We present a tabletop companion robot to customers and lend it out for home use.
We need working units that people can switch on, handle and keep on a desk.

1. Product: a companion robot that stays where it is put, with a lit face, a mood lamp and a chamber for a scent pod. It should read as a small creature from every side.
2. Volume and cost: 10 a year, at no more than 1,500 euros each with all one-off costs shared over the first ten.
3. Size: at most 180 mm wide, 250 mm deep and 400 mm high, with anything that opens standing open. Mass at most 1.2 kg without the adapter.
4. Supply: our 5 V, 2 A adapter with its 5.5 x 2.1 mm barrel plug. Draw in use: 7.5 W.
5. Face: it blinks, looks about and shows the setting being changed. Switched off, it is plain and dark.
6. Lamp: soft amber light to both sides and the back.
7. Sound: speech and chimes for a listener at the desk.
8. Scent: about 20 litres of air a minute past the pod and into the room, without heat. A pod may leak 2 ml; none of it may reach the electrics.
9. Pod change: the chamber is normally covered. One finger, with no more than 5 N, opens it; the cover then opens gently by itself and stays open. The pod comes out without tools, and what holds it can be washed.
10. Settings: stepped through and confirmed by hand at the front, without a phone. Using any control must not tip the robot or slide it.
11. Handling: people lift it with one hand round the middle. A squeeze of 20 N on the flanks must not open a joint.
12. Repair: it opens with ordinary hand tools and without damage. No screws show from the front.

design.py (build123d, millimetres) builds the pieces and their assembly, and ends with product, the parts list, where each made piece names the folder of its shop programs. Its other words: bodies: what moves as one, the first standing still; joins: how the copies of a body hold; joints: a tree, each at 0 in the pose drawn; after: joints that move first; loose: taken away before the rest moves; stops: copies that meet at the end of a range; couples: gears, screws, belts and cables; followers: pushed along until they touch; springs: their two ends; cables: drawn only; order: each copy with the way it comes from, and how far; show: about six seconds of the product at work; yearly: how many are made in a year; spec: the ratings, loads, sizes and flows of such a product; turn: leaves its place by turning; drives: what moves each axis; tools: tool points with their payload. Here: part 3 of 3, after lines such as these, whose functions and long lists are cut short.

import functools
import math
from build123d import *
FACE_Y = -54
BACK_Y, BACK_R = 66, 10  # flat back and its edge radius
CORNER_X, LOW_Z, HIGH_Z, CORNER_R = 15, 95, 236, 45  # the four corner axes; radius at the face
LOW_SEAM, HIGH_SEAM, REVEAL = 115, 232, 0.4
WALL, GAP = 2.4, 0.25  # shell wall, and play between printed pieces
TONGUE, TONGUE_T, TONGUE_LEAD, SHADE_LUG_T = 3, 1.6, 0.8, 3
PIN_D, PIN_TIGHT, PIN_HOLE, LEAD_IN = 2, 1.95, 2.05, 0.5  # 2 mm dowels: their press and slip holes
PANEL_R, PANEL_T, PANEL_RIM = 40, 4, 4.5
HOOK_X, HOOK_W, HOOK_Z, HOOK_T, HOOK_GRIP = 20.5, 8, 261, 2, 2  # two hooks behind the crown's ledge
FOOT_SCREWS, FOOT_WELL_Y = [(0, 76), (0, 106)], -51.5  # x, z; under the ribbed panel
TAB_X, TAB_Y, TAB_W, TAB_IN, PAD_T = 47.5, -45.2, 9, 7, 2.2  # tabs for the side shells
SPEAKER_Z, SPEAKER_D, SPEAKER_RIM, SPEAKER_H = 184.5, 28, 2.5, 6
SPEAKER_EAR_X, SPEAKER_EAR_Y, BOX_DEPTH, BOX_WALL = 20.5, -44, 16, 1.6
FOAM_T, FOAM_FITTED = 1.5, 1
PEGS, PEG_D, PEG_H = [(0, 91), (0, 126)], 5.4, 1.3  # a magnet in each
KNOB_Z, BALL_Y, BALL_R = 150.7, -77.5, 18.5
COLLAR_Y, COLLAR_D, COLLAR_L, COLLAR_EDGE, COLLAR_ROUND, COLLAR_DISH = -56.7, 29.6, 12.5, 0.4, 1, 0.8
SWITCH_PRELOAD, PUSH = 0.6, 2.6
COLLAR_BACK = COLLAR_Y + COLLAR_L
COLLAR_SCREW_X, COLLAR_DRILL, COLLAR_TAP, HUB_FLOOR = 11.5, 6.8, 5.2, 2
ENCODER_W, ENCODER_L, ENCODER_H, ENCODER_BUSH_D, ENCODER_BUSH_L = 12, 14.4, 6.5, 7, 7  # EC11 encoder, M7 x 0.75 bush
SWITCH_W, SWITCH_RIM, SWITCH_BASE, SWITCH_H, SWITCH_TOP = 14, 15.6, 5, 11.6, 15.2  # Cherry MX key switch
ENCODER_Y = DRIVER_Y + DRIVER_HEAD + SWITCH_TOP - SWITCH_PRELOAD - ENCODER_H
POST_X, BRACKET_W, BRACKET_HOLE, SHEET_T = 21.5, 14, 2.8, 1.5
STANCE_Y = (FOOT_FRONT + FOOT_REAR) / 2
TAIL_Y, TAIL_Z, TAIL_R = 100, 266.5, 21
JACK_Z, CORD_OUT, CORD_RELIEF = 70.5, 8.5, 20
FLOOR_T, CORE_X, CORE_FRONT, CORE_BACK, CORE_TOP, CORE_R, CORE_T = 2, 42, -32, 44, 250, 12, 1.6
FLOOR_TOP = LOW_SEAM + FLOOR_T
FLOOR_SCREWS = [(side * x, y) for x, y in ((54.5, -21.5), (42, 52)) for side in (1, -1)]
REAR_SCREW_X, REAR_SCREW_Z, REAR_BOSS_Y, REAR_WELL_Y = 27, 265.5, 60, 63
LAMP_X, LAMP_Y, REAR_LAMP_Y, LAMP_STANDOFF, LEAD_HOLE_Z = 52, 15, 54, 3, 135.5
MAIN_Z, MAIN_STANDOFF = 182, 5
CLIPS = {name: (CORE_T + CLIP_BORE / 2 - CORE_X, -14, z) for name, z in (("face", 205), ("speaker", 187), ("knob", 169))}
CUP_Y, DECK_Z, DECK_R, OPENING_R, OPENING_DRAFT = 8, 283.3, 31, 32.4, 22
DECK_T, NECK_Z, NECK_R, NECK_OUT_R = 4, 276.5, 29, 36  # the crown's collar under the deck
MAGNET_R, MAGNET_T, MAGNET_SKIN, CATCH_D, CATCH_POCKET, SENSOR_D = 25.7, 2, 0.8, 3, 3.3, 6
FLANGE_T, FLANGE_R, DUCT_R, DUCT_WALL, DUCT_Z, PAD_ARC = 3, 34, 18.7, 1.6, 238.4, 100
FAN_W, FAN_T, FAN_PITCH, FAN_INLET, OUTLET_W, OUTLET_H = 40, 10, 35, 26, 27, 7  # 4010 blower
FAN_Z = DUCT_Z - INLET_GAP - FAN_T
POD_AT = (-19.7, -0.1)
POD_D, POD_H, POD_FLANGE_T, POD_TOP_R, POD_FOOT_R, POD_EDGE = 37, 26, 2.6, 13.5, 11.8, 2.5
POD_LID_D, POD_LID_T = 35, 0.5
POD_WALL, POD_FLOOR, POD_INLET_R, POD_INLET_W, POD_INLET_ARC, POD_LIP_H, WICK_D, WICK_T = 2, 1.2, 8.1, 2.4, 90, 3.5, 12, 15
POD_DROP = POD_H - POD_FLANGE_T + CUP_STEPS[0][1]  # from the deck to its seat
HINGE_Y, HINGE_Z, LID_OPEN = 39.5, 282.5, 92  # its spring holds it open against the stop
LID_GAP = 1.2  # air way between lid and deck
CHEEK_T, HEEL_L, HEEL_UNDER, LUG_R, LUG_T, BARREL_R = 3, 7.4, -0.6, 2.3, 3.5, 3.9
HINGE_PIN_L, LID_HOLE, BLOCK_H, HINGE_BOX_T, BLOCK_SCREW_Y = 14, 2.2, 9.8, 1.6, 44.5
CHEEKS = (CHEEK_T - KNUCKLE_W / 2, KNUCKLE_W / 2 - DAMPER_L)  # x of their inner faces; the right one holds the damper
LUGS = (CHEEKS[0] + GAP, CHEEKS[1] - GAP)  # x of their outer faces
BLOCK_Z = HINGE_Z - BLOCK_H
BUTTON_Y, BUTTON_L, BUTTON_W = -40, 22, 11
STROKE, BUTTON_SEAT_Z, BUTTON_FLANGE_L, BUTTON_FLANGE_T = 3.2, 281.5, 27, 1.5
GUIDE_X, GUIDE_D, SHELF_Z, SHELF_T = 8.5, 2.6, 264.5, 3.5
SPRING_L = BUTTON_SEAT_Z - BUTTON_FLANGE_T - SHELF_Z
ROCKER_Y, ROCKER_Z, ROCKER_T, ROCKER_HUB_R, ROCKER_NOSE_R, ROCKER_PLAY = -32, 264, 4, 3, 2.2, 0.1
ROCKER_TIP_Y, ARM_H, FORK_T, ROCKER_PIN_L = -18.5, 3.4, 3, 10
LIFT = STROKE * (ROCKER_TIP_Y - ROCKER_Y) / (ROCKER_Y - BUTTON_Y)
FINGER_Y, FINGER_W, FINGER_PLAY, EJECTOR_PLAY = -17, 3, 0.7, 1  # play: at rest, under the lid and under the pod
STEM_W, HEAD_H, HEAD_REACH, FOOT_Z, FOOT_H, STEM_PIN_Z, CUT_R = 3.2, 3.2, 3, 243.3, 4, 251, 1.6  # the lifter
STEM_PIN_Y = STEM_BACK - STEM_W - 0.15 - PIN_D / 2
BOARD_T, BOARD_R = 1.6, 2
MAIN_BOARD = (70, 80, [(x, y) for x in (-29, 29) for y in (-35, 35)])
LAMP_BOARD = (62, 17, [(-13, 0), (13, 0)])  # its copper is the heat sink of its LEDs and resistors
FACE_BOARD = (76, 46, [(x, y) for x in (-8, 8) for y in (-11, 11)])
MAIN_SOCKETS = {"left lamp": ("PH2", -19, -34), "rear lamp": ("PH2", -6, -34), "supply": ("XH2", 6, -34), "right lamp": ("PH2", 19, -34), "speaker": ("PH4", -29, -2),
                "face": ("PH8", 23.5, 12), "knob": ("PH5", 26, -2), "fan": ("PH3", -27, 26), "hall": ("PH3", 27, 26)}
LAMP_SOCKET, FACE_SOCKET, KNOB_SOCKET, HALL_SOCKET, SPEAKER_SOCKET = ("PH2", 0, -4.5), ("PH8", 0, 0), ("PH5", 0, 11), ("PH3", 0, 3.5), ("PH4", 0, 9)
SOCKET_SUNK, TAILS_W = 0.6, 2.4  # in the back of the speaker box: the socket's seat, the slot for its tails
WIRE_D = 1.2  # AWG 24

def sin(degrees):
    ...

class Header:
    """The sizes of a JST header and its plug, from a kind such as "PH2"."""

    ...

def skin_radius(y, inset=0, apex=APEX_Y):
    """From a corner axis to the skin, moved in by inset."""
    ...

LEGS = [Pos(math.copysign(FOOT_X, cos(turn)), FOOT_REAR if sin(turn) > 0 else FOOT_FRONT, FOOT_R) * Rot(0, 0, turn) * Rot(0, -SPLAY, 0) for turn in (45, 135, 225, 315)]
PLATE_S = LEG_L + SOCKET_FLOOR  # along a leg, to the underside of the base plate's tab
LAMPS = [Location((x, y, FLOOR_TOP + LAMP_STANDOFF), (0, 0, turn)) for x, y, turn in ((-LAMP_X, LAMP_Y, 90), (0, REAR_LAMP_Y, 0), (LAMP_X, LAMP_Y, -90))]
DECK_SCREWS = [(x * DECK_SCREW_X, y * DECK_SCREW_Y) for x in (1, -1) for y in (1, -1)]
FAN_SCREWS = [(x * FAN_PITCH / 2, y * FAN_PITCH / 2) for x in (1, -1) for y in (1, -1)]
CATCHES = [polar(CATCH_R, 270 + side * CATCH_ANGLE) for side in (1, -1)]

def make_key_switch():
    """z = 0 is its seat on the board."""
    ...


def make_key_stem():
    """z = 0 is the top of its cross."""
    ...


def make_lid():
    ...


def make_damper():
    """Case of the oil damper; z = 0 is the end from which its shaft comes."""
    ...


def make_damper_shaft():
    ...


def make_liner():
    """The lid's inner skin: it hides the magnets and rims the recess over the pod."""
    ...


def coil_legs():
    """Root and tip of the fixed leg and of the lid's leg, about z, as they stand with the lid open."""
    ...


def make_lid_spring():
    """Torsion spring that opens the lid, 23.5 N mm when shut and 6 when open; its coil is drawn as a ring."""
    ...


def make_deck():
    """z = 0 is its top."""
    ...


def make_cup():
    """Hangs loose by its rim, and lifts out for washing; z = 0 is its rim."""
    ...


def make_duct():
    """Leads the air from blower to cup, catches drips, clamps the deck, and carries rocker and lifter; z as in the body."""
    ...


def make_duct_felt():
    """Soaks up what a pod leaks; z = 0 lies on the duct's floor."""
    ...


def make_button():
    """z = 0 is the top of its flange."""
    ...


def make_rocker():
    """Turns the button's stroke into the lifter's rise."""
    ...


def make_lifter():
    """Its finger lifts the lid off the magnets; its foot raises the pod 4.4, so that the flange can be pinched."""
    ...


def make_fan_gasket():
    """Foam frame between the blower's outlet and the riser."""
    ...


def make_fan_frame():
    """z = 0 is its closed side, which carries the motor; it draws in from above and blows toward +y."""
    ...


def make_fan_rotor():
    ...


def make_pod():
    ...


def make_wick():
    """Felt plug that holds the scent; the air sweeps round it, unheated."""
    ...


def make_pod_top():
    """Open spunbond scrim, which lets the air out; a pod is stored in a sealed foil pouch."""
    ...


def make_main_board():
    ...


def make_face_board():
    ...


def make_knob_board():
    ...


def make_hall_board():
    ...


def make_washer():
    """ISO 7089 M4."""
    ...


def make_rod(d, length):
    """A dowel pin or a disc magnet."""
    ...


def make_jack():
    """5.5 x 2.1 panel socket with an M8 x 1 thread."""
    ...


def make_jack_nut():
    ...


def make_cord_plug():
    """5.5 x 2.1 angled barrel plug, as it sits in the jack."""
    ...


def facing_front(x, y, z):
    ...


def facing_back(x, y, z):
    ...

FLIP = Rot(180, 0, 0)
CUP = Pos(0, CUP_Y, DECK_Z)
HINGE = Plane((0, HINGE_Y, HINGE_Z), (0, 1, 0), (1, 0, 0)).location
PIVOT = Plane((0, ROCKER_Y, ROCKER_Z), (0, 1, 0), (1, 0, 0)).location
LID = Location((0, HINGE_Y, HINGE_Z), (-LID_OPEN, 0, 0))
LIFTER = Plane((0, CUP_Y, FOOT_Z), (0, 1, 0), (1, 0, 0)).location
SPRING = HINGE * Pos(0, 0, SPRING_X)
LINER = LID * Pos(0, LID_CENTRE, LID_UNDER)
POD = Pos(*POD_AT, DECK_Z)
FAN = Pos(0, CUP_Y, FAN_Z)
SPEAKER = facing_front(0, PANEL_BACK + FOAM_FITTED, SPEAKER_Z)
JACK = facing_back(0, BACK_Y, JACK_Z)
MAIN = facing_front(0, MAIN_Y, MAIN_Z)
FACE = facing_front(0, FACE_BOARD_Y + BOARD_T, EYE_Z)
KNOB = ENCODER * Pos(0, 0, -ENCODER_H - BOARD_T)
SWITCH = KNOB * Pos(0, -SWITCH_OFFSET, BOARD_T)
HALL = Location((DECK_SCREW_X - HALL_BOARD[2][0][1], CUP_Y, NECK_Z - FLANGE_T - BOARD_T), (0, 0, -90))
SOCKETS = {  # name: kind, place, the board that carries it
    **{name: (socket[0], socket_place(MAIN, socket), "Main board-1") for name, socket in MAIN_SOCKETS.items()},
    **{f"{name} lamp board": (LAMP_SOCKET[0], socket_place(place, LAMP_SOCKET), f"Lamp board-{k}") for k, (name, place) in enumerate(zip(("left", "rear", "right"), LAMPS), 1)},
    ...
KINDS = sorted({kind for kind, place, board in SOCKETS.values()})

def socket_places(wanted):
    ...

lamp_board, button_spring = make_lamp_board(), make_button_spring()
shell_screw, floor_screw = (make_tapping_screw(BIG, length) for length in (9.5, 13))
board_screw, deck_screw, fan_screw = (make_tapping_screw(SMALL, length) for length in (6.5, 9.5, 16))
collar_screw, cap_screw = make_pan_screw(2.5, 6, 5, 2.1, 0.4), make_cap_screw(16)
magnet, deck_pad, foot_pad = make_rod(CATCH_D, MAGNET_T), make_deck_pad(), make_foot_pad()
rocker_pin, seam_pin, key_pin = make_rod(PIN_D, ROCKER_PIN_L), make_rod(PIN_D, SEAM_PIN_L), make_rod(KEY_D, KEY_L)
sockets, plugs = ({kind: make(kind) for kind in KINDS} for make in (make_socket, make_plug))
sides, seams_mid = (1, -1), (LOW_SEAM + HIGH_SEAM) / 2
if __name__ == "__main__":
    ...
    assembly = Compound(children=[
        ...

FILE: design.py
        SWITCH * make_key_switch(),  # Key switch-1
        SWITCH * Pos(0, 0, SWITCH_TOP - SWITCH_PRELOAD) * make_key_stem(),  # Key stem-1
        LID * make_lid(),  # Lid-1
        LINER * make_liner(),  # Lid liner-1
        LINER * Pos(MAGNET_R, 0, MAGNET_SKIN) * make_rod(SENSOR_D, MAGNET_T),  # Sensor magnet-1
        *[LINER * Pos(x, y, MAGNET_SKIN) * magnet for x, y in CATCHES],  # Catch magnet
        *[CUP * Pos(x, y, LID_GAP - MAGNET_T) * magnet for x, y in CATCHES],  # Catch magnet
        *[facing_front(x, y, z) * magnet for y in (FACE_Y + PEG_H + MAGNET_T, FACE_Y + PEG_H) for x, z in PEGS],  # Catch magnet
        SPRING * make_lid_spring(),  # Lid spring-1
        HINGE * Pos(0, 0, LUGS[1] - LUG_T - HINGE_PIN_L) * make_rod(PIN_D, HINGE_PIN_L),  # Hinge pin-1
        HINGE * Location((0, 0, CHEEKS[1]), (0, 0, -LID_OPEN)) * make_damper(),  # Damper-1
        HINGE * Pos(0, 0, CHEEKS[1]) * make_damper_shaft(),  # Damper shaft-1
        CUP * make_deck(),  # Deck-1
        CUP * make_cup(),  # Cup-1
        Pos(0, CUP_Y, 0) * make_duct(),  # Duct-1
        Pos(0, CUP_Y, DUCT_Z + DUCT_WALL) * make_duct_felt(),  # Duct felt-1
        *[Location((0, CUP_Y, NECK_Z - FOAM_FITTED), (0, 0, turn)) * deck_pad for turn in (0, 180)],  # Deck pad
        Pos(0, BUTTON_Y, BUTTON_SEAT_Z) * make_button(),  # Button-1
        *[Pos(side * GUIDE_X, BUTTON_Y, SHELF_Z) * button_spring for side in sides],  # Button spring
        PIVOT * Pos(0, 0, ROCKER_T / 2) * make_rocker(),  # Rocker-1
        LIFTER * Pos(0, 0, ROCKER_T / 2) * make_lifter(),  # Lifter-1
        *[Location((-ROCKER_PIN_L / 2, y, z), (0, 90, 0)) * rocker_pin for y, z in ((ROCKER_Y, ROCKER_Z), (STEM_PIN_Y, STEM_PIN_Z))],  # Rocker pin
        facing_front(0, CUP_Y + FAN_W / 2 + FOAM_FITTED, FAN_Z + FAN_T / 2) * make_fan_gasket(),  # Fan gasket-1
        FAN * make_fan_frame(),  # Fan frame-1
        FAN * make_fan_rotor(),  # Fan rotor-1
        POD * make_pod(),  # Pod-1
        POD * Pos(0, 0, POD_FLOOR) * make_wick(),  # Wick-1
        POD * Pos(0, 0, POD_H - POD_LID_T) * make_pod_top(),  # Pod top-1
        MAIN * make_main_board(),  # Main board-1
        *[place * lamp_board for place in LAMPS],  # Lamp board
        FACE * make_face_board(),  # Face board-1
        KNOB * make_knob_board(),  # Knob board-1
        HALL * make_hall_board(),  # Hall board-1
        *[place * sockets["PH2"] for place in socket_places("PH2")],  # PH2 socket
        *[place * sockets["PH3"] for place in socket_places("PH3")],  # PH3 socket
        *[place * sockets["PH4"] for place in socket_places("PH4")],  # PH4 socket
        *[place * sockets["PH5"] for place in socket_places("PH5")],  # PH5 socket
        *[place * sockets["PH8"] for place in socket_places("PH8")],  # PH8 socket
        *[place * sockets["XH2"] for place in socket_places("XH2")],  # XH2 socket
        *[place * plugs["PH2"] for place in socket_places("PH2")],  # PH2 plug
        *[place * plugs["PH3"] for place in socket_places("PH3")],  # PH3 plug
        *[place * plugs["PH4"] for place in socket_places("PH4")],  # PH4 plug
        *[place * plugs["PH5"] for place in socket_places("PH5")],  # PH5 plug
        *[place * plugs["PH8"] for place in socket_places("PH8")],  # PH8 plug
        *[place * plugs["XH2"] for place in socket_places("XH2")],  # XH2 plug
        JACK * make_jack(),  # Jack-1
        JACK * Pos(0, 0, -WALL - 4) * make_jack_nut(),  # Jack nut-1
        JACK * make_cord_plug(),  # Cord plug-1
        *[place * Pos(0, 0, PLATE_S + SHEET_T) * cap_screw for place in LEGS],  # Cap screw
        facing_front(0, REAR_BOSS_Y - 0.8, TAIL_Z) * cap_screw,  # Cap screw-5
        facing_front(0, REAR_BOSS_Y, TAIL_Z) * make_washer(),  # Tail washer-1
        *[Pos(x, y, FLOOR_TOP + SHADE_LUG_T) * floor_screw for x, y in FLOOR_SCREWS],  # Floor screw
        *[facing_front(side * TAB_X, TAB_Y - PAD_T, z) * shell_screw for z in (LOW_SEAM + TAB_IN, HIGH_SEAM - TAB_IN) for side in sides],  # Shell screw
        *[facing_back(side * REAR_SCREW_X, REAR_WELL_Y, REAR_SCREW_Z) * shell_screw for side in sides],  # Shell screw
        *[facing_front(x, FOOT_WELL_Y, z) * shell_screw for x, z in FOOT_SCREWS],  # Shell screw
        *[FAN * Pos(x, y) * FLIP * fan_screw for x, y in FAN_SCREWS],  # Fan screw
        *[Pos(x, CUP_Y + y, NECK_Z - FLANGE_T - BOARD_T) * FLIP * deck_screw for x, y in DECK_SCREWS],  # Deck screw
        *[MAIN * Pos(x, y, BOARD_T) * board_screw for x, y in MAIN_BOARD[2]],  # Board screw
        *[place * Pos(x, y, BOARD_T) * board_screw for place in LAMPS for x, y in LAMP_BOARD[2]],  # Board screw
        *[FACE * Pos(x, y) * FLIP * board_screw for x, y in FACE_BOARD[2]],  # Board screw
        *[facing_back(side * SPEAKER_EAR_X, SPEAKER_EAR_Y + BOX_WALL, SPEAKER_Z) * board_screw for side in sides],  # Board screw
        *[facing_back(side * POST_X, ENCODER_Y, KNOB_Z) * board_screw for side in sides],  # Board screw
        Pos(0, BLOCK_SCREW_Y, BLOCK_Z - HINGE_BOX_T) * FLIP * board_screw,  # Board screw-19
        *[facing_back(side * COLLAR_SCREW_X, COLLAR_BACK + HUB_FLOOR, KNOB_Z) * collar_screw for side in sides],  # Collar screw
    ])


# ---------------------------------------------------------------- the product

def copies(name, first, last=None):
    """Copies 1 to first, or first to last."""
    return [f"{name}-{k}" for k in (range(first, last + 1) if last else range(1, first + 1))]


def connector(name, half):
    """The copy that is the named connector's "socket" or "plug"."""
    kind = SOCKETS[name][0]
    return f"{kind} {half}-{[key for key, value in SOCKETS.items() if value[0] == kind].index(name) + 1}"


def outward(name):
    return Plane(SOCKETS[name][1]).z_dir


def lead(start, way, end):
    """The wires of a lead between two plugs, bunched along (point, direction) pairs.
    In place of a plug it may start at terminals, given as (point, direction, the way their row runs)."""
    header = Header(SOCKETS[end][0])
    mouth = lambda name, sense: ((SOCKETS[name][1] * Pos(0, 0, header.mated)).position, outward(name) * sense, Plane(SOCKETS[name][1]).x_dir)
    (*first, row), (*last, last_row) = mouth(start, 1) if isinstance(start, str) else start, mouth(end, -1)
    stations, rows = [(Vector(at), Vector(heading).normalized()) for at, heading in (first, *way, last)], [Vector(row)]
    for (_, before), (_, after) in zip(stations, stations[1:]):
        rows.append(rows[-1] - (before + after) * (rows[-1].dot(after) / (1 + before.dot(after))))
    twist, ways = rows[-1].get_signed_angle(last_row, last[1]) / (len(way) + 1), len(header.wires)
    bunch, wires = (WIRE_D + 0.1) / (2 * sin(180 / ways)), []
    for k, colour in enumerate(("red", "black", "yellow", "green", "blue", "white", "orange", "grey")[:ways]):
        rank, through = k - (ways - 1) / 2, []
        for j, ((at, heading), row) in enumerate(zip(stations, rows)):
            angle, reach = (rank * 360 / ways - 90, bunch) if 0 < j <= len(way) else (0, header.wires[k])
            through.append(["frame", list(at + row.rotate(Axis((0, 0, 0), heading), j * twist + angle) * reach), list(heading)])
        wires.append({"d": WIRE_D, "finish": f"{colour} plastic", "through": through})
    return wires


def put(what, way=None, travel=20):
    step = {"put": [what] if isinstance(what, str) else what}
    return {**step, "from": list(way), "travel": travel} if way else step


def fit(half, *names):
    return put([connector(name, half) for name in names], outward(names[0]), 10)


def made(name, material, finish, **more):
    return {name: {"folder": name.lower().replace(" ", "_"), "material": material, "finish": finish, **more}}


UP, DOWN, FRONT, BACK, RIGHT, LEFT = (0, 0, 1), (0, 0, -1), (0, -1, 0), (0, 1, 0), (1, 0, 0), (-1, 0, 0)
WHITE, BLACK, NYLON = "#eceef1 paint", "#151619 paint", "white plastic"
LAMP_PLUGS = ["left lamp board", "rear lamp board", "right lamp board"]
SPRING_TIPS = [list((SPRING * Pos(tip)).position) for root, tip in coil_legs()]
ROCKER_SWING = math.degrees(math.asin(STROKE / (ROCKER_Y - BUTTON_Y)))
POD_TURN, POD_LIFT = 150, 12
POD_RAISED = LIFT - EJECTOR_PLAY - POD_DROP
POD_REACH = Vector(0, CUP_Y) - Vector(POD_AT)
POD_PIVOT = Vector(*POD_AT, DECK_Z) + POD_REACH / 2 + Vector(UP).cross(POD_REACH) / (2 * math.tan(math.radians(POD_TURN / 2)))
ENCODER_NAME = "EC11 rotary encoder without switch, 20 detents, 6 mm flatted shaft"
# 4.0 N at the knob tips the robot, so its push works a key switch (0.65 N, 0.9 at the stop) and not an encoder's own (4 to 6 N)
SWITCH_NAME = "key switch Cherry MX1A-C1NW, tactile, 0.65 N, 4 mm travel, with its return spring"
EYE_NAME = "IPS display 1.3 inch, 240 x 240, ST7789, SPI, 3.3 V, backlight 40 mA, 12-way solder flex"
FAN_NAME = "brushless blower fan motor with impeller, 40 x 40 x 10, 5 V 0.5 W, 80 Pa, 70 L/min, speed signal"
DAMPER_NAME = "rotary barrel damper 6 x 11, silicone oil, 10 N mm at 20 rpm"
IN_USE = {"pod.turn": POD_TURN, "pod.slide": -POD_DROP, "lid": -LID_OPEN}

product = {
    "name": "Tabletop companion robot with scent pod chamber and mood lamp",
    "yearly": 10,
    "pieces": {
        **made("Bottom shell", "PA12", WHITE), **made("Side shell", "PA12", WHITE), **made("Crown", "PA12", WHITE), **made("Front panel", "PA12", WHITE),
        **made("Shade", "resin", "#ffc98f plastic"),  # opal white, amber only when lit
        **made("Chassis", "PA12", NYLON), **made("Base plate", "steel DC01", "zinc steel"),
        **made("Leg", "ABS", BLACK), **made("Tail", "PA12", BLACK),
        **made("Bezel", "resin", "#f1e6e2 plastic"), **made("Face window", "acrylic", "#202024 clear"), **made("Face mask", "PET", "#030305 plastic"),
        **made("Eye pad", "foam", "black rubber"), **made("Grille", "stainless steel 304", "#8b8e92 paint"),
        **made("Speaker gasket", "foam", "black rubber"), **made("Speaker box", "PA12", NYLON),
        **made("Ribbed panel", "resin", WHITE), **made("Collar", "aluminium 6061-T6", "#7b7e83 anodised aluminium"), **made("Bush", "acetal (POM)", NYLON),
        **made("Driver", "brass C360", "brass"), **made("Ball", "ABS", "#f2f4f8 plastic"), **made("Encoder bracket", "steel DC01", "zinc steel"),
        **made("Lid", "PA12", WHITE), **made("Lid liner", "PA12", WHITE), **made("Lid spring", "stainless spring steel 301", "stainless steel", flexible=True),
        **made("Deck", "PA12", "#2a2c30 paint"), **made("Cup", "stainless steel 304", "polished stainless steel"),
        **made("Duct", "PA12", WHITE), **made("Duct felt", "felt", "white felt"), **made("Button", "PA12", WHITE), **made("Button spring", "stainless steel 304", "stainless steel"),
        **made("Rocker", "acetal (POM)", "black plastic"), **made("Lifter", "acetal (POM)", "black plastic"), **made("Fan gasket", "foam", "black rubber"), **made("Deck pad", "foam", "black rubber"),
        **made("Pod", "resin", "#3c961c paint"), **made("Wick", "felt", "white felt"), **made("Pod top", "fabric", "#e6e9f0 fabric"),
        **made("Main board", "FR4", "green plastic"), **made("Lamp board", "FR4", "white plastic"), **made("Face board", "FR4", "green plastic"),
        **made("Knob board", "FR4", "green plastic"), **made("Hall board", "FR4", "green plastic"),
        "Eye": {"bought": EYE_NAME, "finish": "#ffffff plastic", "grams": 3},  # dark when off, white as it is lit
        "Key switch": {"bought": SWITCH_NAME, "finish": "black plastic", "grams": 1.4}, "Key stem": {"bought": SWITCH_NAME, "finish": "white plastic", "grams": 0.3},
        "Speaker": {"bought": "speaker 28 mm, 8 ohm 2 W", "finish": "black plastic", "grams": 7},
        "Fan frame": {"bought": FAN_NAME, "finish": "black plastic", "grams": 11},
        "Fan rotor": {"bought": FAN_NAME, "finish": "black plastic", "grams": 4},
        "Encoder": {"bought": ENCODER_NAME, "finish": "zinc steel", "grams": 4,
                    "threads": [{"male": True, "d": ENCODER_BUSH_D, "pitch": 0.75, "from": [0, 0, 0], "to": [0, 0, ENCODER_BUSH_L]}]},
        "Encoder shaft": {"bought": ENCODER_NAME, "finish": "aluminium", "grams": 1.5},
        "Encoder nut": {"bought": "panel nut M7 x 0.75", "finish": "zinc steel", "material": "mild steel S235", "grams": 0.7,
                        "threads": [{"male": False, "d": ENCODER_BUSH_D, "pitch": 0.75, "from": [0, 0, 0], "to": [0, 0, 2]}]},
        **{f"{header.kind} socket": {"bought": f"JST {header.series} header {header.name}", "finish": "#efe9d8 plastic", "grams": 0.1 * header.ways} for header in map(Header, KINDS)},
        **{f"{header.kind} plug": {"bought": f"JST {header.series} plug {header.plug_name}", "finish": "white plastic", "grams": 0.1 * header.ways} for header in map(Header, KINDS)},
        "Cord plug": {"bought": "DC plug 5.5 x 2.1 on the cord of a 5 V 2 A adapter", "finish": "black plastic", "grams": 5},
        "Jack": {"bought": "JACK 5.5x2.1"}, "Jack nut": {"bought": "ISO4035 M8x1"},
        "Sensor magnet": {"bought": "MAGNET 6x2"}, "Catch magnet": {"bought": "MAGNET 3x2"},
        "Hinge pin": {"bought": "ISO2338 2x14", "finish": "stainless steel"}, "Rocker pin": {"bought": "ISO2338 2x10", "finish": "stainless steel"},
        "Seam pin": {"bought": "ISO2338 2x8", "finish": "stainless steel"}, "Key pin": {"bought": "ISO2338 3x10", "finish": "stainless steel"},
        "Damper": {"bought": DAMPER_NAME, "finish": "white plastic", "grams": 0.3}, "Damper shaft": {"bought": DAMPER_NAME, "finish": "white plastic", "grams": 0.2},
        "Foot pad": {"bought": "FOOT 6x2", "finish": "black rubber"},
        "Cap screw": {"bought": "ISO4762 M4x16"}, "Tail washer": {"bought": "ISO7089 M4"}, "Collar screw": {"bought": "ISO7045 M2.5x6"},
        "Drive pin": {"bought": "ISO2338 2x12", "finish": "stainless steel"}, "Tail insert": {"bought": "INSERT M4x8"}, "Long set screw": {"bought": "ISO4026 M3x10"},
        "Shell screw": {"bought": "TAPPING 2.9x9.5"}, "Floor screw": {"bought": "TAPPING 2.9x13"}, "Fan screw": {"bought": "TAPPING 2.2x16"},
        "Board screw": {"bought": "TAPPING 2.2x6.5"}, "Deck screw": {"bought": "TAPPING 2.2x9.5"}},
    "bodies": {
        "frame": ["Bottom shell-1"],
        "lid": ["Lid-1", "Lid liner-1", "Sensor magnet-1", *copies("Catch magnet", 2), "Damper-1"],
        "button": ["Button-1"],
        "rocker": ["Rocker-1"],
        "lifter": ["Lifter-1"],
        "knob": ["Ball-1", "Driver-1", "Drive pin-1", "Long set screw-1"],
        "encoder": ["Encoder shaft-1"],
        "key": ["Key stem-1"],
        "fan": ["Fan rotor-1"],
        "pod": ["Pod-1", "Wick-1", "Pod top-1"]},
    "joins": [
        ["Bezel-1", "Front panel-1", "glue"], ["Face mask-1", "Front panel-1", "glue"], ["Face window-1", "Face mask-1", "glue"],
        *[join for k in (1, 2) for join in ([f"Eye pad-{k}", "Face board-1", "glue"], [f"Eye-{k}", f"Eye pad-{k}", "glue"], [f"Eye-{k}", "Face board-1", "solder"])],
        ["Speaker gasket-1", "Speaker-1", "glue"], ["Drive pin-1", "Driver-1", "glue"], ["Key switch-1", "Knob board-1", "solder"],
        ["Grille-1", "Front panel-1", "glue"], *[[pad, "Duct-1", "glue"] for pad in copies("Deck pad", 2)],
        *[[magnet, piece, "glue"] for magnet, piece in zip(copies("Catch magnet", 8), ["Lid liner-1"] * 2 + ["Deck-1"] * 2 + ["Front panel-1"] * 2 + ["Ribbed panel-1"] * 2)],
        ["Catch magnet-7", "Catch magnet-5", "magnet"], ["Catch magnet-8", "Catch magnet-6", "magnet"],
        ["Lid liner-1", "Lid-1", "glue"], ["Sensor magnet-1", "Lid liner-1", "glue"],
        ["Damper-1", "Lid-1", "glue"], ["Hinge pin-1", "Deck-1", "press"], ["Fan gasket-1", "Duct-1", "glue"],
        ["Bush-1", "Collar-1", "press"], *[[pin, "Duct-1", "glue"] for pin in copies("Rocker pin", 2)],
        *[[pin, piece, "press"] for pin, piece in zip(copies("Key pin", 4), copies("Leg", 4))], ["Tail insert-1", "Tail-1", "press"],
        *[[pin, f"Side shell-{k // 2 + 1}", "press"] for k, pin in enumerate(copies("Seam pin", 4))],
        *[[pad, leg, "glue"] for pad, leg in zip(copies("Foot pad", 4), copies("Leg", 4))],
        ["Wick-1", "Pod-1", "glue"], ["Pod top-1", "Pod-1", "glue"], ["Knob board-1", "Encoder-1", "solder"],
        *[[connector(name, "socket"), board, "glue" if name == "speaker box" else "solder"] for name, (kind, place, board) in SOCKETS.items()],
        ["Cup-1", "Deck-1", "rests"],
        ["Duct felt-1", "Duct-1", "press"],  # grips the wall, and can be pulled out after a leak
        ["Cord plug-1", "Jack-1", "press"],  # the jack's contact spring holds the plug
        *[[connector(name, "plug"), connector(name, "socket"), "press"] for name in SOCKETS]],  # JST's friction lock
    "joints": [
        {"name": "lid", "type": "hinge", "on": "frame", "moves": "lid", "at": [0, HINGE_Y, HINGE_Z], "axis": LEFT, "range": [-LID_OPEN, 0]},  # shut, the magnets hold it; freed, it opens in 0.7 s
        {"name": "button", "type": "slide", "on": "frame", "moves": "button", "at": [0, BUTTON_Y, BUTTON_SEAT_Z], "axis": DOWN, "range": [0, STROKE],
         "after": {"pod.slide": POD_RAISED, "pod.turn": POD_TURN}},  # a seated pod rides up on the lifter
        {"name": "rocker", "type": "hinge", "on": "frame", "moves": "rocker", "at": [0, ROCKER_Y, ROCKER_Z], "axis": RIGHT, "range": [0, ROCKER_SWING]},
        {"name": "lifter", "type": "slide", "on": "frame", "moves": "lifter", "at": [0, FINGER_Y, ROCKER_Z], "axis": UP, "range": [0, LIFT]},
        {"name": "knob", "type": "turn-slide", "on": "frame", "moves": "knob", "at": [0, COLLAR_Y, KNOB_Z], "axis": BACK, "range": {"slide": [0, PUSH], "turn": [-180, 180]}},  # turns endlessly
        {"name": "encoder", "type": "hinge", "on": "frame", "moves": "encoder", "at": [0, ENCODER_Y, KNOB_Z], "axis": BACK},
        {"name": "key", "type": "slide", "on": "frame", "moves": "key", "at": list(SWITCH.position), "axis": BACK, "range": [0, PUSH]},
        {"name": "fan", "type": "hinge", "on": "frame", "moves": "fan", "at": [0, CUP_Y, FAN_Z + FAN_T / 2], "axis": UP},
        {"name": "pod", "type": "turn-slide", "on": "frame", "moves": "pod", "at": list(POD_PIVOT), "axis": UP, "loose": True, "after": {"pod.slide": POD_LIFT, "pod.turn": POD_TURN},
         "range": {"slide": [-POD_DROP, POD_LIFT], "turn": [0, POD_TURN]}}],
    "stops": [
        {"joint": "lid", "at": 0, "between": ["Lid-1", "Deck-1"]},
        {"joint": "lid", "at": -LID_OPEN, "between": ["Lid liner-1", "Deck-1"]},
        {"joint": "button", "at": 0, "between": ["Button-1", "Crown-1"]},
        {"joint": "button", "at": STROKE, "between": ["Button-1", "Duct-1"]},
        {"joint": "knob.slide", "at": 0, "between": ["Driver-1", "Bush-1"]},
        {"joint": "knob.slide", "at": PUSH, "between": ["Ball-1", "Collar-1"]}],
    "followers": [{"joint": "rocker", "between": ["Rocker-1", "Button-1"], "toward": -1}, {"joint": "lifter", "between": ["Lifter-1", "Rocker-1"], "toward": -1},
                  {"joint": "key", "between": ["Key stem-1", "Driver-1"], "toward": -1}],
    "couples": [{"follows": "encoder", "drive": "knob.turn", "ratio": 1, "between": ["Encoder shaft-1", "Drive pin-1"]}],
    "springs": [
        {"copy": "Lid spring-1", "from": ["frame", SPRING_TIPS[0]], "to": ["lid", SPRING_TIPS[1]]},
        *[{"copy": f"Button spring-{k}", "from": ["frame", [x, BUTTON_Y, SHELF_Z]], "to": ["button", [x, BUTTON_Y, SHELF_Z + SPRING_L]]} for k, x in ((1, GUIDE_X), (2, -GUIDE_X))]],
    "drives": [{"joint": "fan", "by": ["Fan frame-1", "Fan rotor-1"], "rated": 0.0002, "peak": 0.0005, "speed": 30000, "brake": False}],
    "tools": [{"on": "Cup-1", "at": [0, CUP_Y, DECK_Z], "payload_kg": 0.015}],
    # Rails: 5 V 2 A from the adapter, through jack, supply lead (JST XH, 3 A), resettable fuse and diode; 3.3 V 0.5 A from the main board's regulator.
    # Lamp boards (5 V, 3 x 0.22 A): MOSFET Q1, one lead each. Fan (5 V, 0.1 A, speed signal): Q3, fan lead.
    # Eyes (5 V, 0.1 A; 3.3 V from the face board's regulator): backlights on Q2, pictures over SPI from U1 with a select for each, face lead.
    # Speaker: amplifier U3, speaker lead. Encoder and key switch (3.3 V): three inputs of U1, knob lead. Hall switch (3.3 V): one input of U1, hall lead.
    "cables": [
        {"d": 3.5, "finish": "black rubber", "through": [["frame", [0, BACK_Y + CORD_OUT, JACK_Z - CORD_RELIEF], DOWN], ["frame", [14, 78, 22], [7, 2, -5]], ["frame", [47, 97, 13], [7, 6, -1.5]],
                                                         ["frame", [121, 174, 2], [7, 7, 0]], ["frame", [172, 218, 1.8], [8, 6, 0]]]},
        *lead(((0, BACK_Y - 13, JACK_Z), FRONT, RIGHT), [((3, 25, 88), (0, -1, 2)), ((6, 12, 132), UP)], "supply"),
        *lead("left lamp board", [((-CORE_X + 1, LAMP_Y, LEAD_HOLE_Z + 0.5), RIGHT)], "left lamp"),
        *lead("right lamp board", [((CORE_X - 1, LAMP_Y, LEAD_HOLE_Z + 0.5), LEFT)], "right lamp"),
        *lead("rear lamp board", [((0, CORE_BACK - 1, LEAD_HOLE_Z + 0.5), FRONT), ((-1, 22, 132), (-1, -6, 0)), ((-6, 14, 141), UP)], "rear lamp"),
        # The front panel's three leads are clipped to the left wall; their loops let it stand open like a door while they are plugged into its back
        *lead("face board", [((-6, -22, 222), (-1, 0, -3)), ((-13, -24, 190), DOWN), ((-20, -25, 180), LEFT), ((-27, -26, 192), UP), ((-33, -24, 204), (-3, 1, 1)),
                             (CLIPS["face"], BACK), ((-25, 5, 202), (3, 1, 0)), ((11, 8, 196), (4, 1, 0))], "face"),
        *lead("speaker box", [((-5, -11, 184), (-1, 0, -3)), ((-12, -6, 160), DOWN), ((-19, -9, 150), LEFT), ((-25, -18, 163), (0, -1, 3)), ((-33, -24, 185), (-3, 0, 2)),
                              (CLIPS["speaker"], BACK), ((-32, 10, 182), (1, 4, -1))], "speaker"),
        *lead("knob board", [((0, 4, 150), DOWN), ((-3, 4, 131), (-1, 0, -4)), ((-13, -1, 121), LEFT), ((-24, -9, 131), UP), ((-30, -18, 150), (-1, -2, 6)), ((-33, -23, 167), (-3, 0, 2)),
                             (CLIPS["knob"], BACK), ((-26, 6, 168), (3, 1, 0)), ((14, 10, 174), (4, 1, 1))], "knob"),
        *[{"d": WIRE_D, "finish": f"{colour} plastic", "through": [["frame", list((SPEAKER * Pos(x, SPEAKER_SOCKET[2], z)).position), BACK] for z in (-SPEAKER_RIM - 2, SOCKET_SUNK - BOX_DEPTH)]}
          for x, colour in zip(Header(SPEAKER_SOCKET[0]).wires, ("black", "red"))],
        *lead(((-FAN_W / 2, CUP_Y - 6, FAN_Z + 3), LEFT, BACK), [((-30, CUP_Y - 4, 220), (0, 1, -3)), ((-28, 13, 210), (0, 3, -1))], "fan"),
        *lead("hall board", [((32, CUP_Y, 236), DOWN), ((29, 11, 217), (0, 1, -2))], "hall")],
    "order": [
        put("Bottom shell-1"), put("Jack-1", BACK), put("Jack nut-1", FRONT, 12), {"put": ["Base plate-1"], "path": [[0, 0, 15], [0, 3, 0], [0, 0, 60]]},
        *[step for k, place in enumerate(LEGS, 1) for step in (
            {"group": f"leg {k}", "steps": [put(f"Leg-{k}"), put(f"Key pin-{k}", Plane(place).z_dir), put(f"Foot pad-{k}", DOWN)]},
            put(f"@leg {k}", -Plane(place).z_dir, 30), put(f"Cap screw-{k}", Plane(place).z_dir))],
        {"group": "main board", "steps": [put("Main board-1"), fit("socket", *MAIN_SOCKETS)]},
        *[{"group": name, "steps": [put(SOCKETS[name][2]), fit("socket", name)]} for name in LAMP_PLUGS],
        {"group": "core", "steps": [
            put("Chassis-1"), {"put": ["@main board"], "path": [[0, -15, 0], [0, 0, 130]]}, put(copies("Board screw", 4), FRONT),
            *[put(f"@{name}", UP) for name in LAMP_PLUGS], put(copies("Board screw", 5, 10), UP),
            fit("plug", *LAMP_PLUGS), fit("plug", "left lamp", "rear lamp", "right lamp"), fit("plug", "speaker", "face", "knob")]},
        put("@core", UP, 30), fit("plug", "supply"),
        *[step for k in (1, 2) for step in (
            {"group": f"side {k}", "steps": [put(f"Side shell-{k}"), put(f"Seam pin-{2 * k - 1}", DOWN), put(f"Seam pin-{2 * k}", UP)]}, put(f"@side {k}", UP, 30))],
        put(copies("Shell screw", 2), FRONT),
        put("Shade-1", UP, 200), put(copies("Floor screw", 4), UP),
        {"group": "lid", "steps": [put("Lid liner-1"), put(["Sensor magnet-1", *copies("Catch magnet", 2)], Plane(LID).z_dir), put("Lid-1", Plane(LID).z_dir)]},
        {"group": "hinge", "steps": [
            put("Deck-1"), put(copies("Catch magnet", 3, 4), UP), put("Lid spring-1", UP), put("@lid", -Plane(LID).y_dir),
            put(["Damper-1", "Damper shaft-1"], RIGHT), put("Hinge pin-1", LEFT)]},
        {"group": "fan", "steps": [put(["Fan frame-1", "Fan rotor-1"])]},
        {"group": "duct", "steps": [
            put("Duct-1"), put("Duct felt-1", UP, 45), {"put": ["Lifter-1"], "path": [[0, -22, 0], [0, 0, 45]]}, put("Rocker-1", DOWN, 30), put(copies("Rocker pin", 2), RIGHT),
            put(copies("Deck pad", 2), UP), put("Fan gasket-1", FRONT, 3), put("@fan", FRONT, 45), put(copies("Fan screw", 4), DOWN, 25)]},
        {"group": "hall board", "steps": [put("Hall board-1"), fit("socket", "hall board")]},
        {"group": "tail", "steps": [put("Tail-1"), put("Tail insert-1", FRONT)]},
        # One screw holds the deck; the crown is then turned over, so that each further piece drops in and lies where it is put
        {"group": "head", "steps": [
            put("Crown-1"), put("@tail", BACK), put("Tail washer-1", FRONT), put("Cap screw-5", FRONT), put("@hinge", UP, 30), put("Board screw-19", DOWN),
            put("Button-1", DOWN, 30), put(copies("Button spring", 2), DOWN, 25), put("@duct", DOWN, 60), put(copies("Deck screw", 3, 4), DOWN),
            put("@hall board", DOWN, 50), put(copies("Deck screw", 2), DOWN), fit("plug", "hall board")]},
        put("@head", UP, 70), put(copies("Shell screw", 3, 4), FRONT), put(copies("Shell screw", 5, 6), BACK), fit("plug", "fan", "hall"),
        {"group": "bearing", "steps": [put("Collar-1"), put("Bush-1", BACK)]},
        {"group": "encoder", "steps": [
            put(["Encoder-1", "Encoder shaft-1"]), put("Knob board-1", BACK), fit("socket", "knob board"), put(["Key switch-1", "Key stem-1"], FRONT),
            put("Encoder bracket-1", FRONT), put("Encoder nut-1", FRONT)]},
        {"group": "driver", "steps": [put("Driver-1"), put("Drive pin-1", RIGHT)]},
        {"group": "face board", "steps": [put("Face board-1"), fit("socket", "face board"), put(copies("Eye pad", 2), FRONT), put(copies("Eye", 2), FRONT)]},
        {"group": "speaker", "steps": [put("Speaker box-1"), fit("socket", "speaker box"), put("Speaker-1", FRONT), put("Speaker gasket-1", FRONT)]},
        {"group": "front", "steps": [
            put("Front panel-1"), put("Grille-1", FRONT), put(copies("Catch magnet", 5, 6), BACK), put("Bezel-1", FRONT), put("Face mask-1", FRONT), put("Face window-1", FRONT),
            put("@bearing", FRONT), put(copies("Collar screw", 2), BACK), put("@speaker", BACK), put(copies("Board screw", 15, 16), BACK),
            put("@driver", BACK, 50), put("@encoder", BACK), put(copies("Board screw", 17, 18), BACK), put("@face board", BACK), put(copies("Board screw", 11, 14), BACK),
            fit("plug", "face board", "speaker box", "knob board")]},
        {"put": ["@front"], "turn": {"at": [0, FACE_Y, HIGH_Z + PANEL_R], "axis": RIGHT, "angle": -3}, "path": [[0, 0, -HOOK_GRIP - 0.8], [0, -60, 0]]},
        put(copies("Shell screw", 7, 8), FRONT),
        {"group": "ribbed panel", "steps": [put("Ribbed panel-1"), put(copies("Catch magnet", 7, 8), BACK)]},
        put("@ribbed panel", FRONT, 30), put("Ball-1", FRONT), put("Long set screw-1", DOWN, 15),
        put("Cup-1", UP, 40),
        {"group": "pod", "steps": [put("Pod-1"), put("Wick-1", UP, 30), put("Pod top-1", UP)]}, put("@pod", UP),
        put("Cord plug-1", BACK)],

    "show": [
        {"light": True, "seconds": 0.3},
        {"move": {"pod.slide": POD_LIFT}, "seconds": 0.3}, {"move": {"pod.turn": POD_TURN}, "seconds": 0.5}, {"move": {"pod.slide": -POD_DROP}, "seconds": 0.5},
        {"move": {"lid": -LID_OPEN}, "seconds": 0.9},
        {"move": {"knob.slide": PUSH}, "seconds": 0.2}, {"move": {"knob.slide": 0}, "seconds": 0.2},
        {"move": {"knob.turn": 180, "fan": 1440}, "seconds": 1.5, "steady": True},
        # The button frees the lid (4.7 degrees, or 12 on a pod's back), which opens by itself, and holds the pod up for the hand that takes it
        {"move": {"button": STROKE, "lid": 12 - LID_OPEN, "pod.slide": POD_RAISED}, "seconds": 0.3}, {"move": {"lid": 0}, "seconds": 1},
        {"move": {"pod.slide": POD_LIFT}, "seconds": 0.5}, {"move": {"button": 0}, "seconds": 0.2}],
    "spec": {
        "size": [None, None, 348],
        "grams": 900,
        "volts": 5, "watts": 7.5,
        "loads": [{"on": "Shade-1", "newtons": 20, "way": LEFT, "at": [CORNER_X + skin_radius(0), 0, MAIN_Z]}],  # the grip that lifts it
        # About 20 L/min in use: from the intake to the underside of the pod's porous top, and from there round the shut lid into the room
        "flows": [{"of": "air", "in": [0, STANCE_Y, LOW_Z - CORNER_R - 5], "out": [0, CUP_Y, DECK_Z - 3], "open": IN_USE, "bore": 2},
                  {"of": "air", "in": [0, CUP_Y, DECK_Z + 1.8], "out": [OPENING_R + 1, CUP_Y, DECK_Z + 4], "open": IN_USE, "bore": 1}]}}
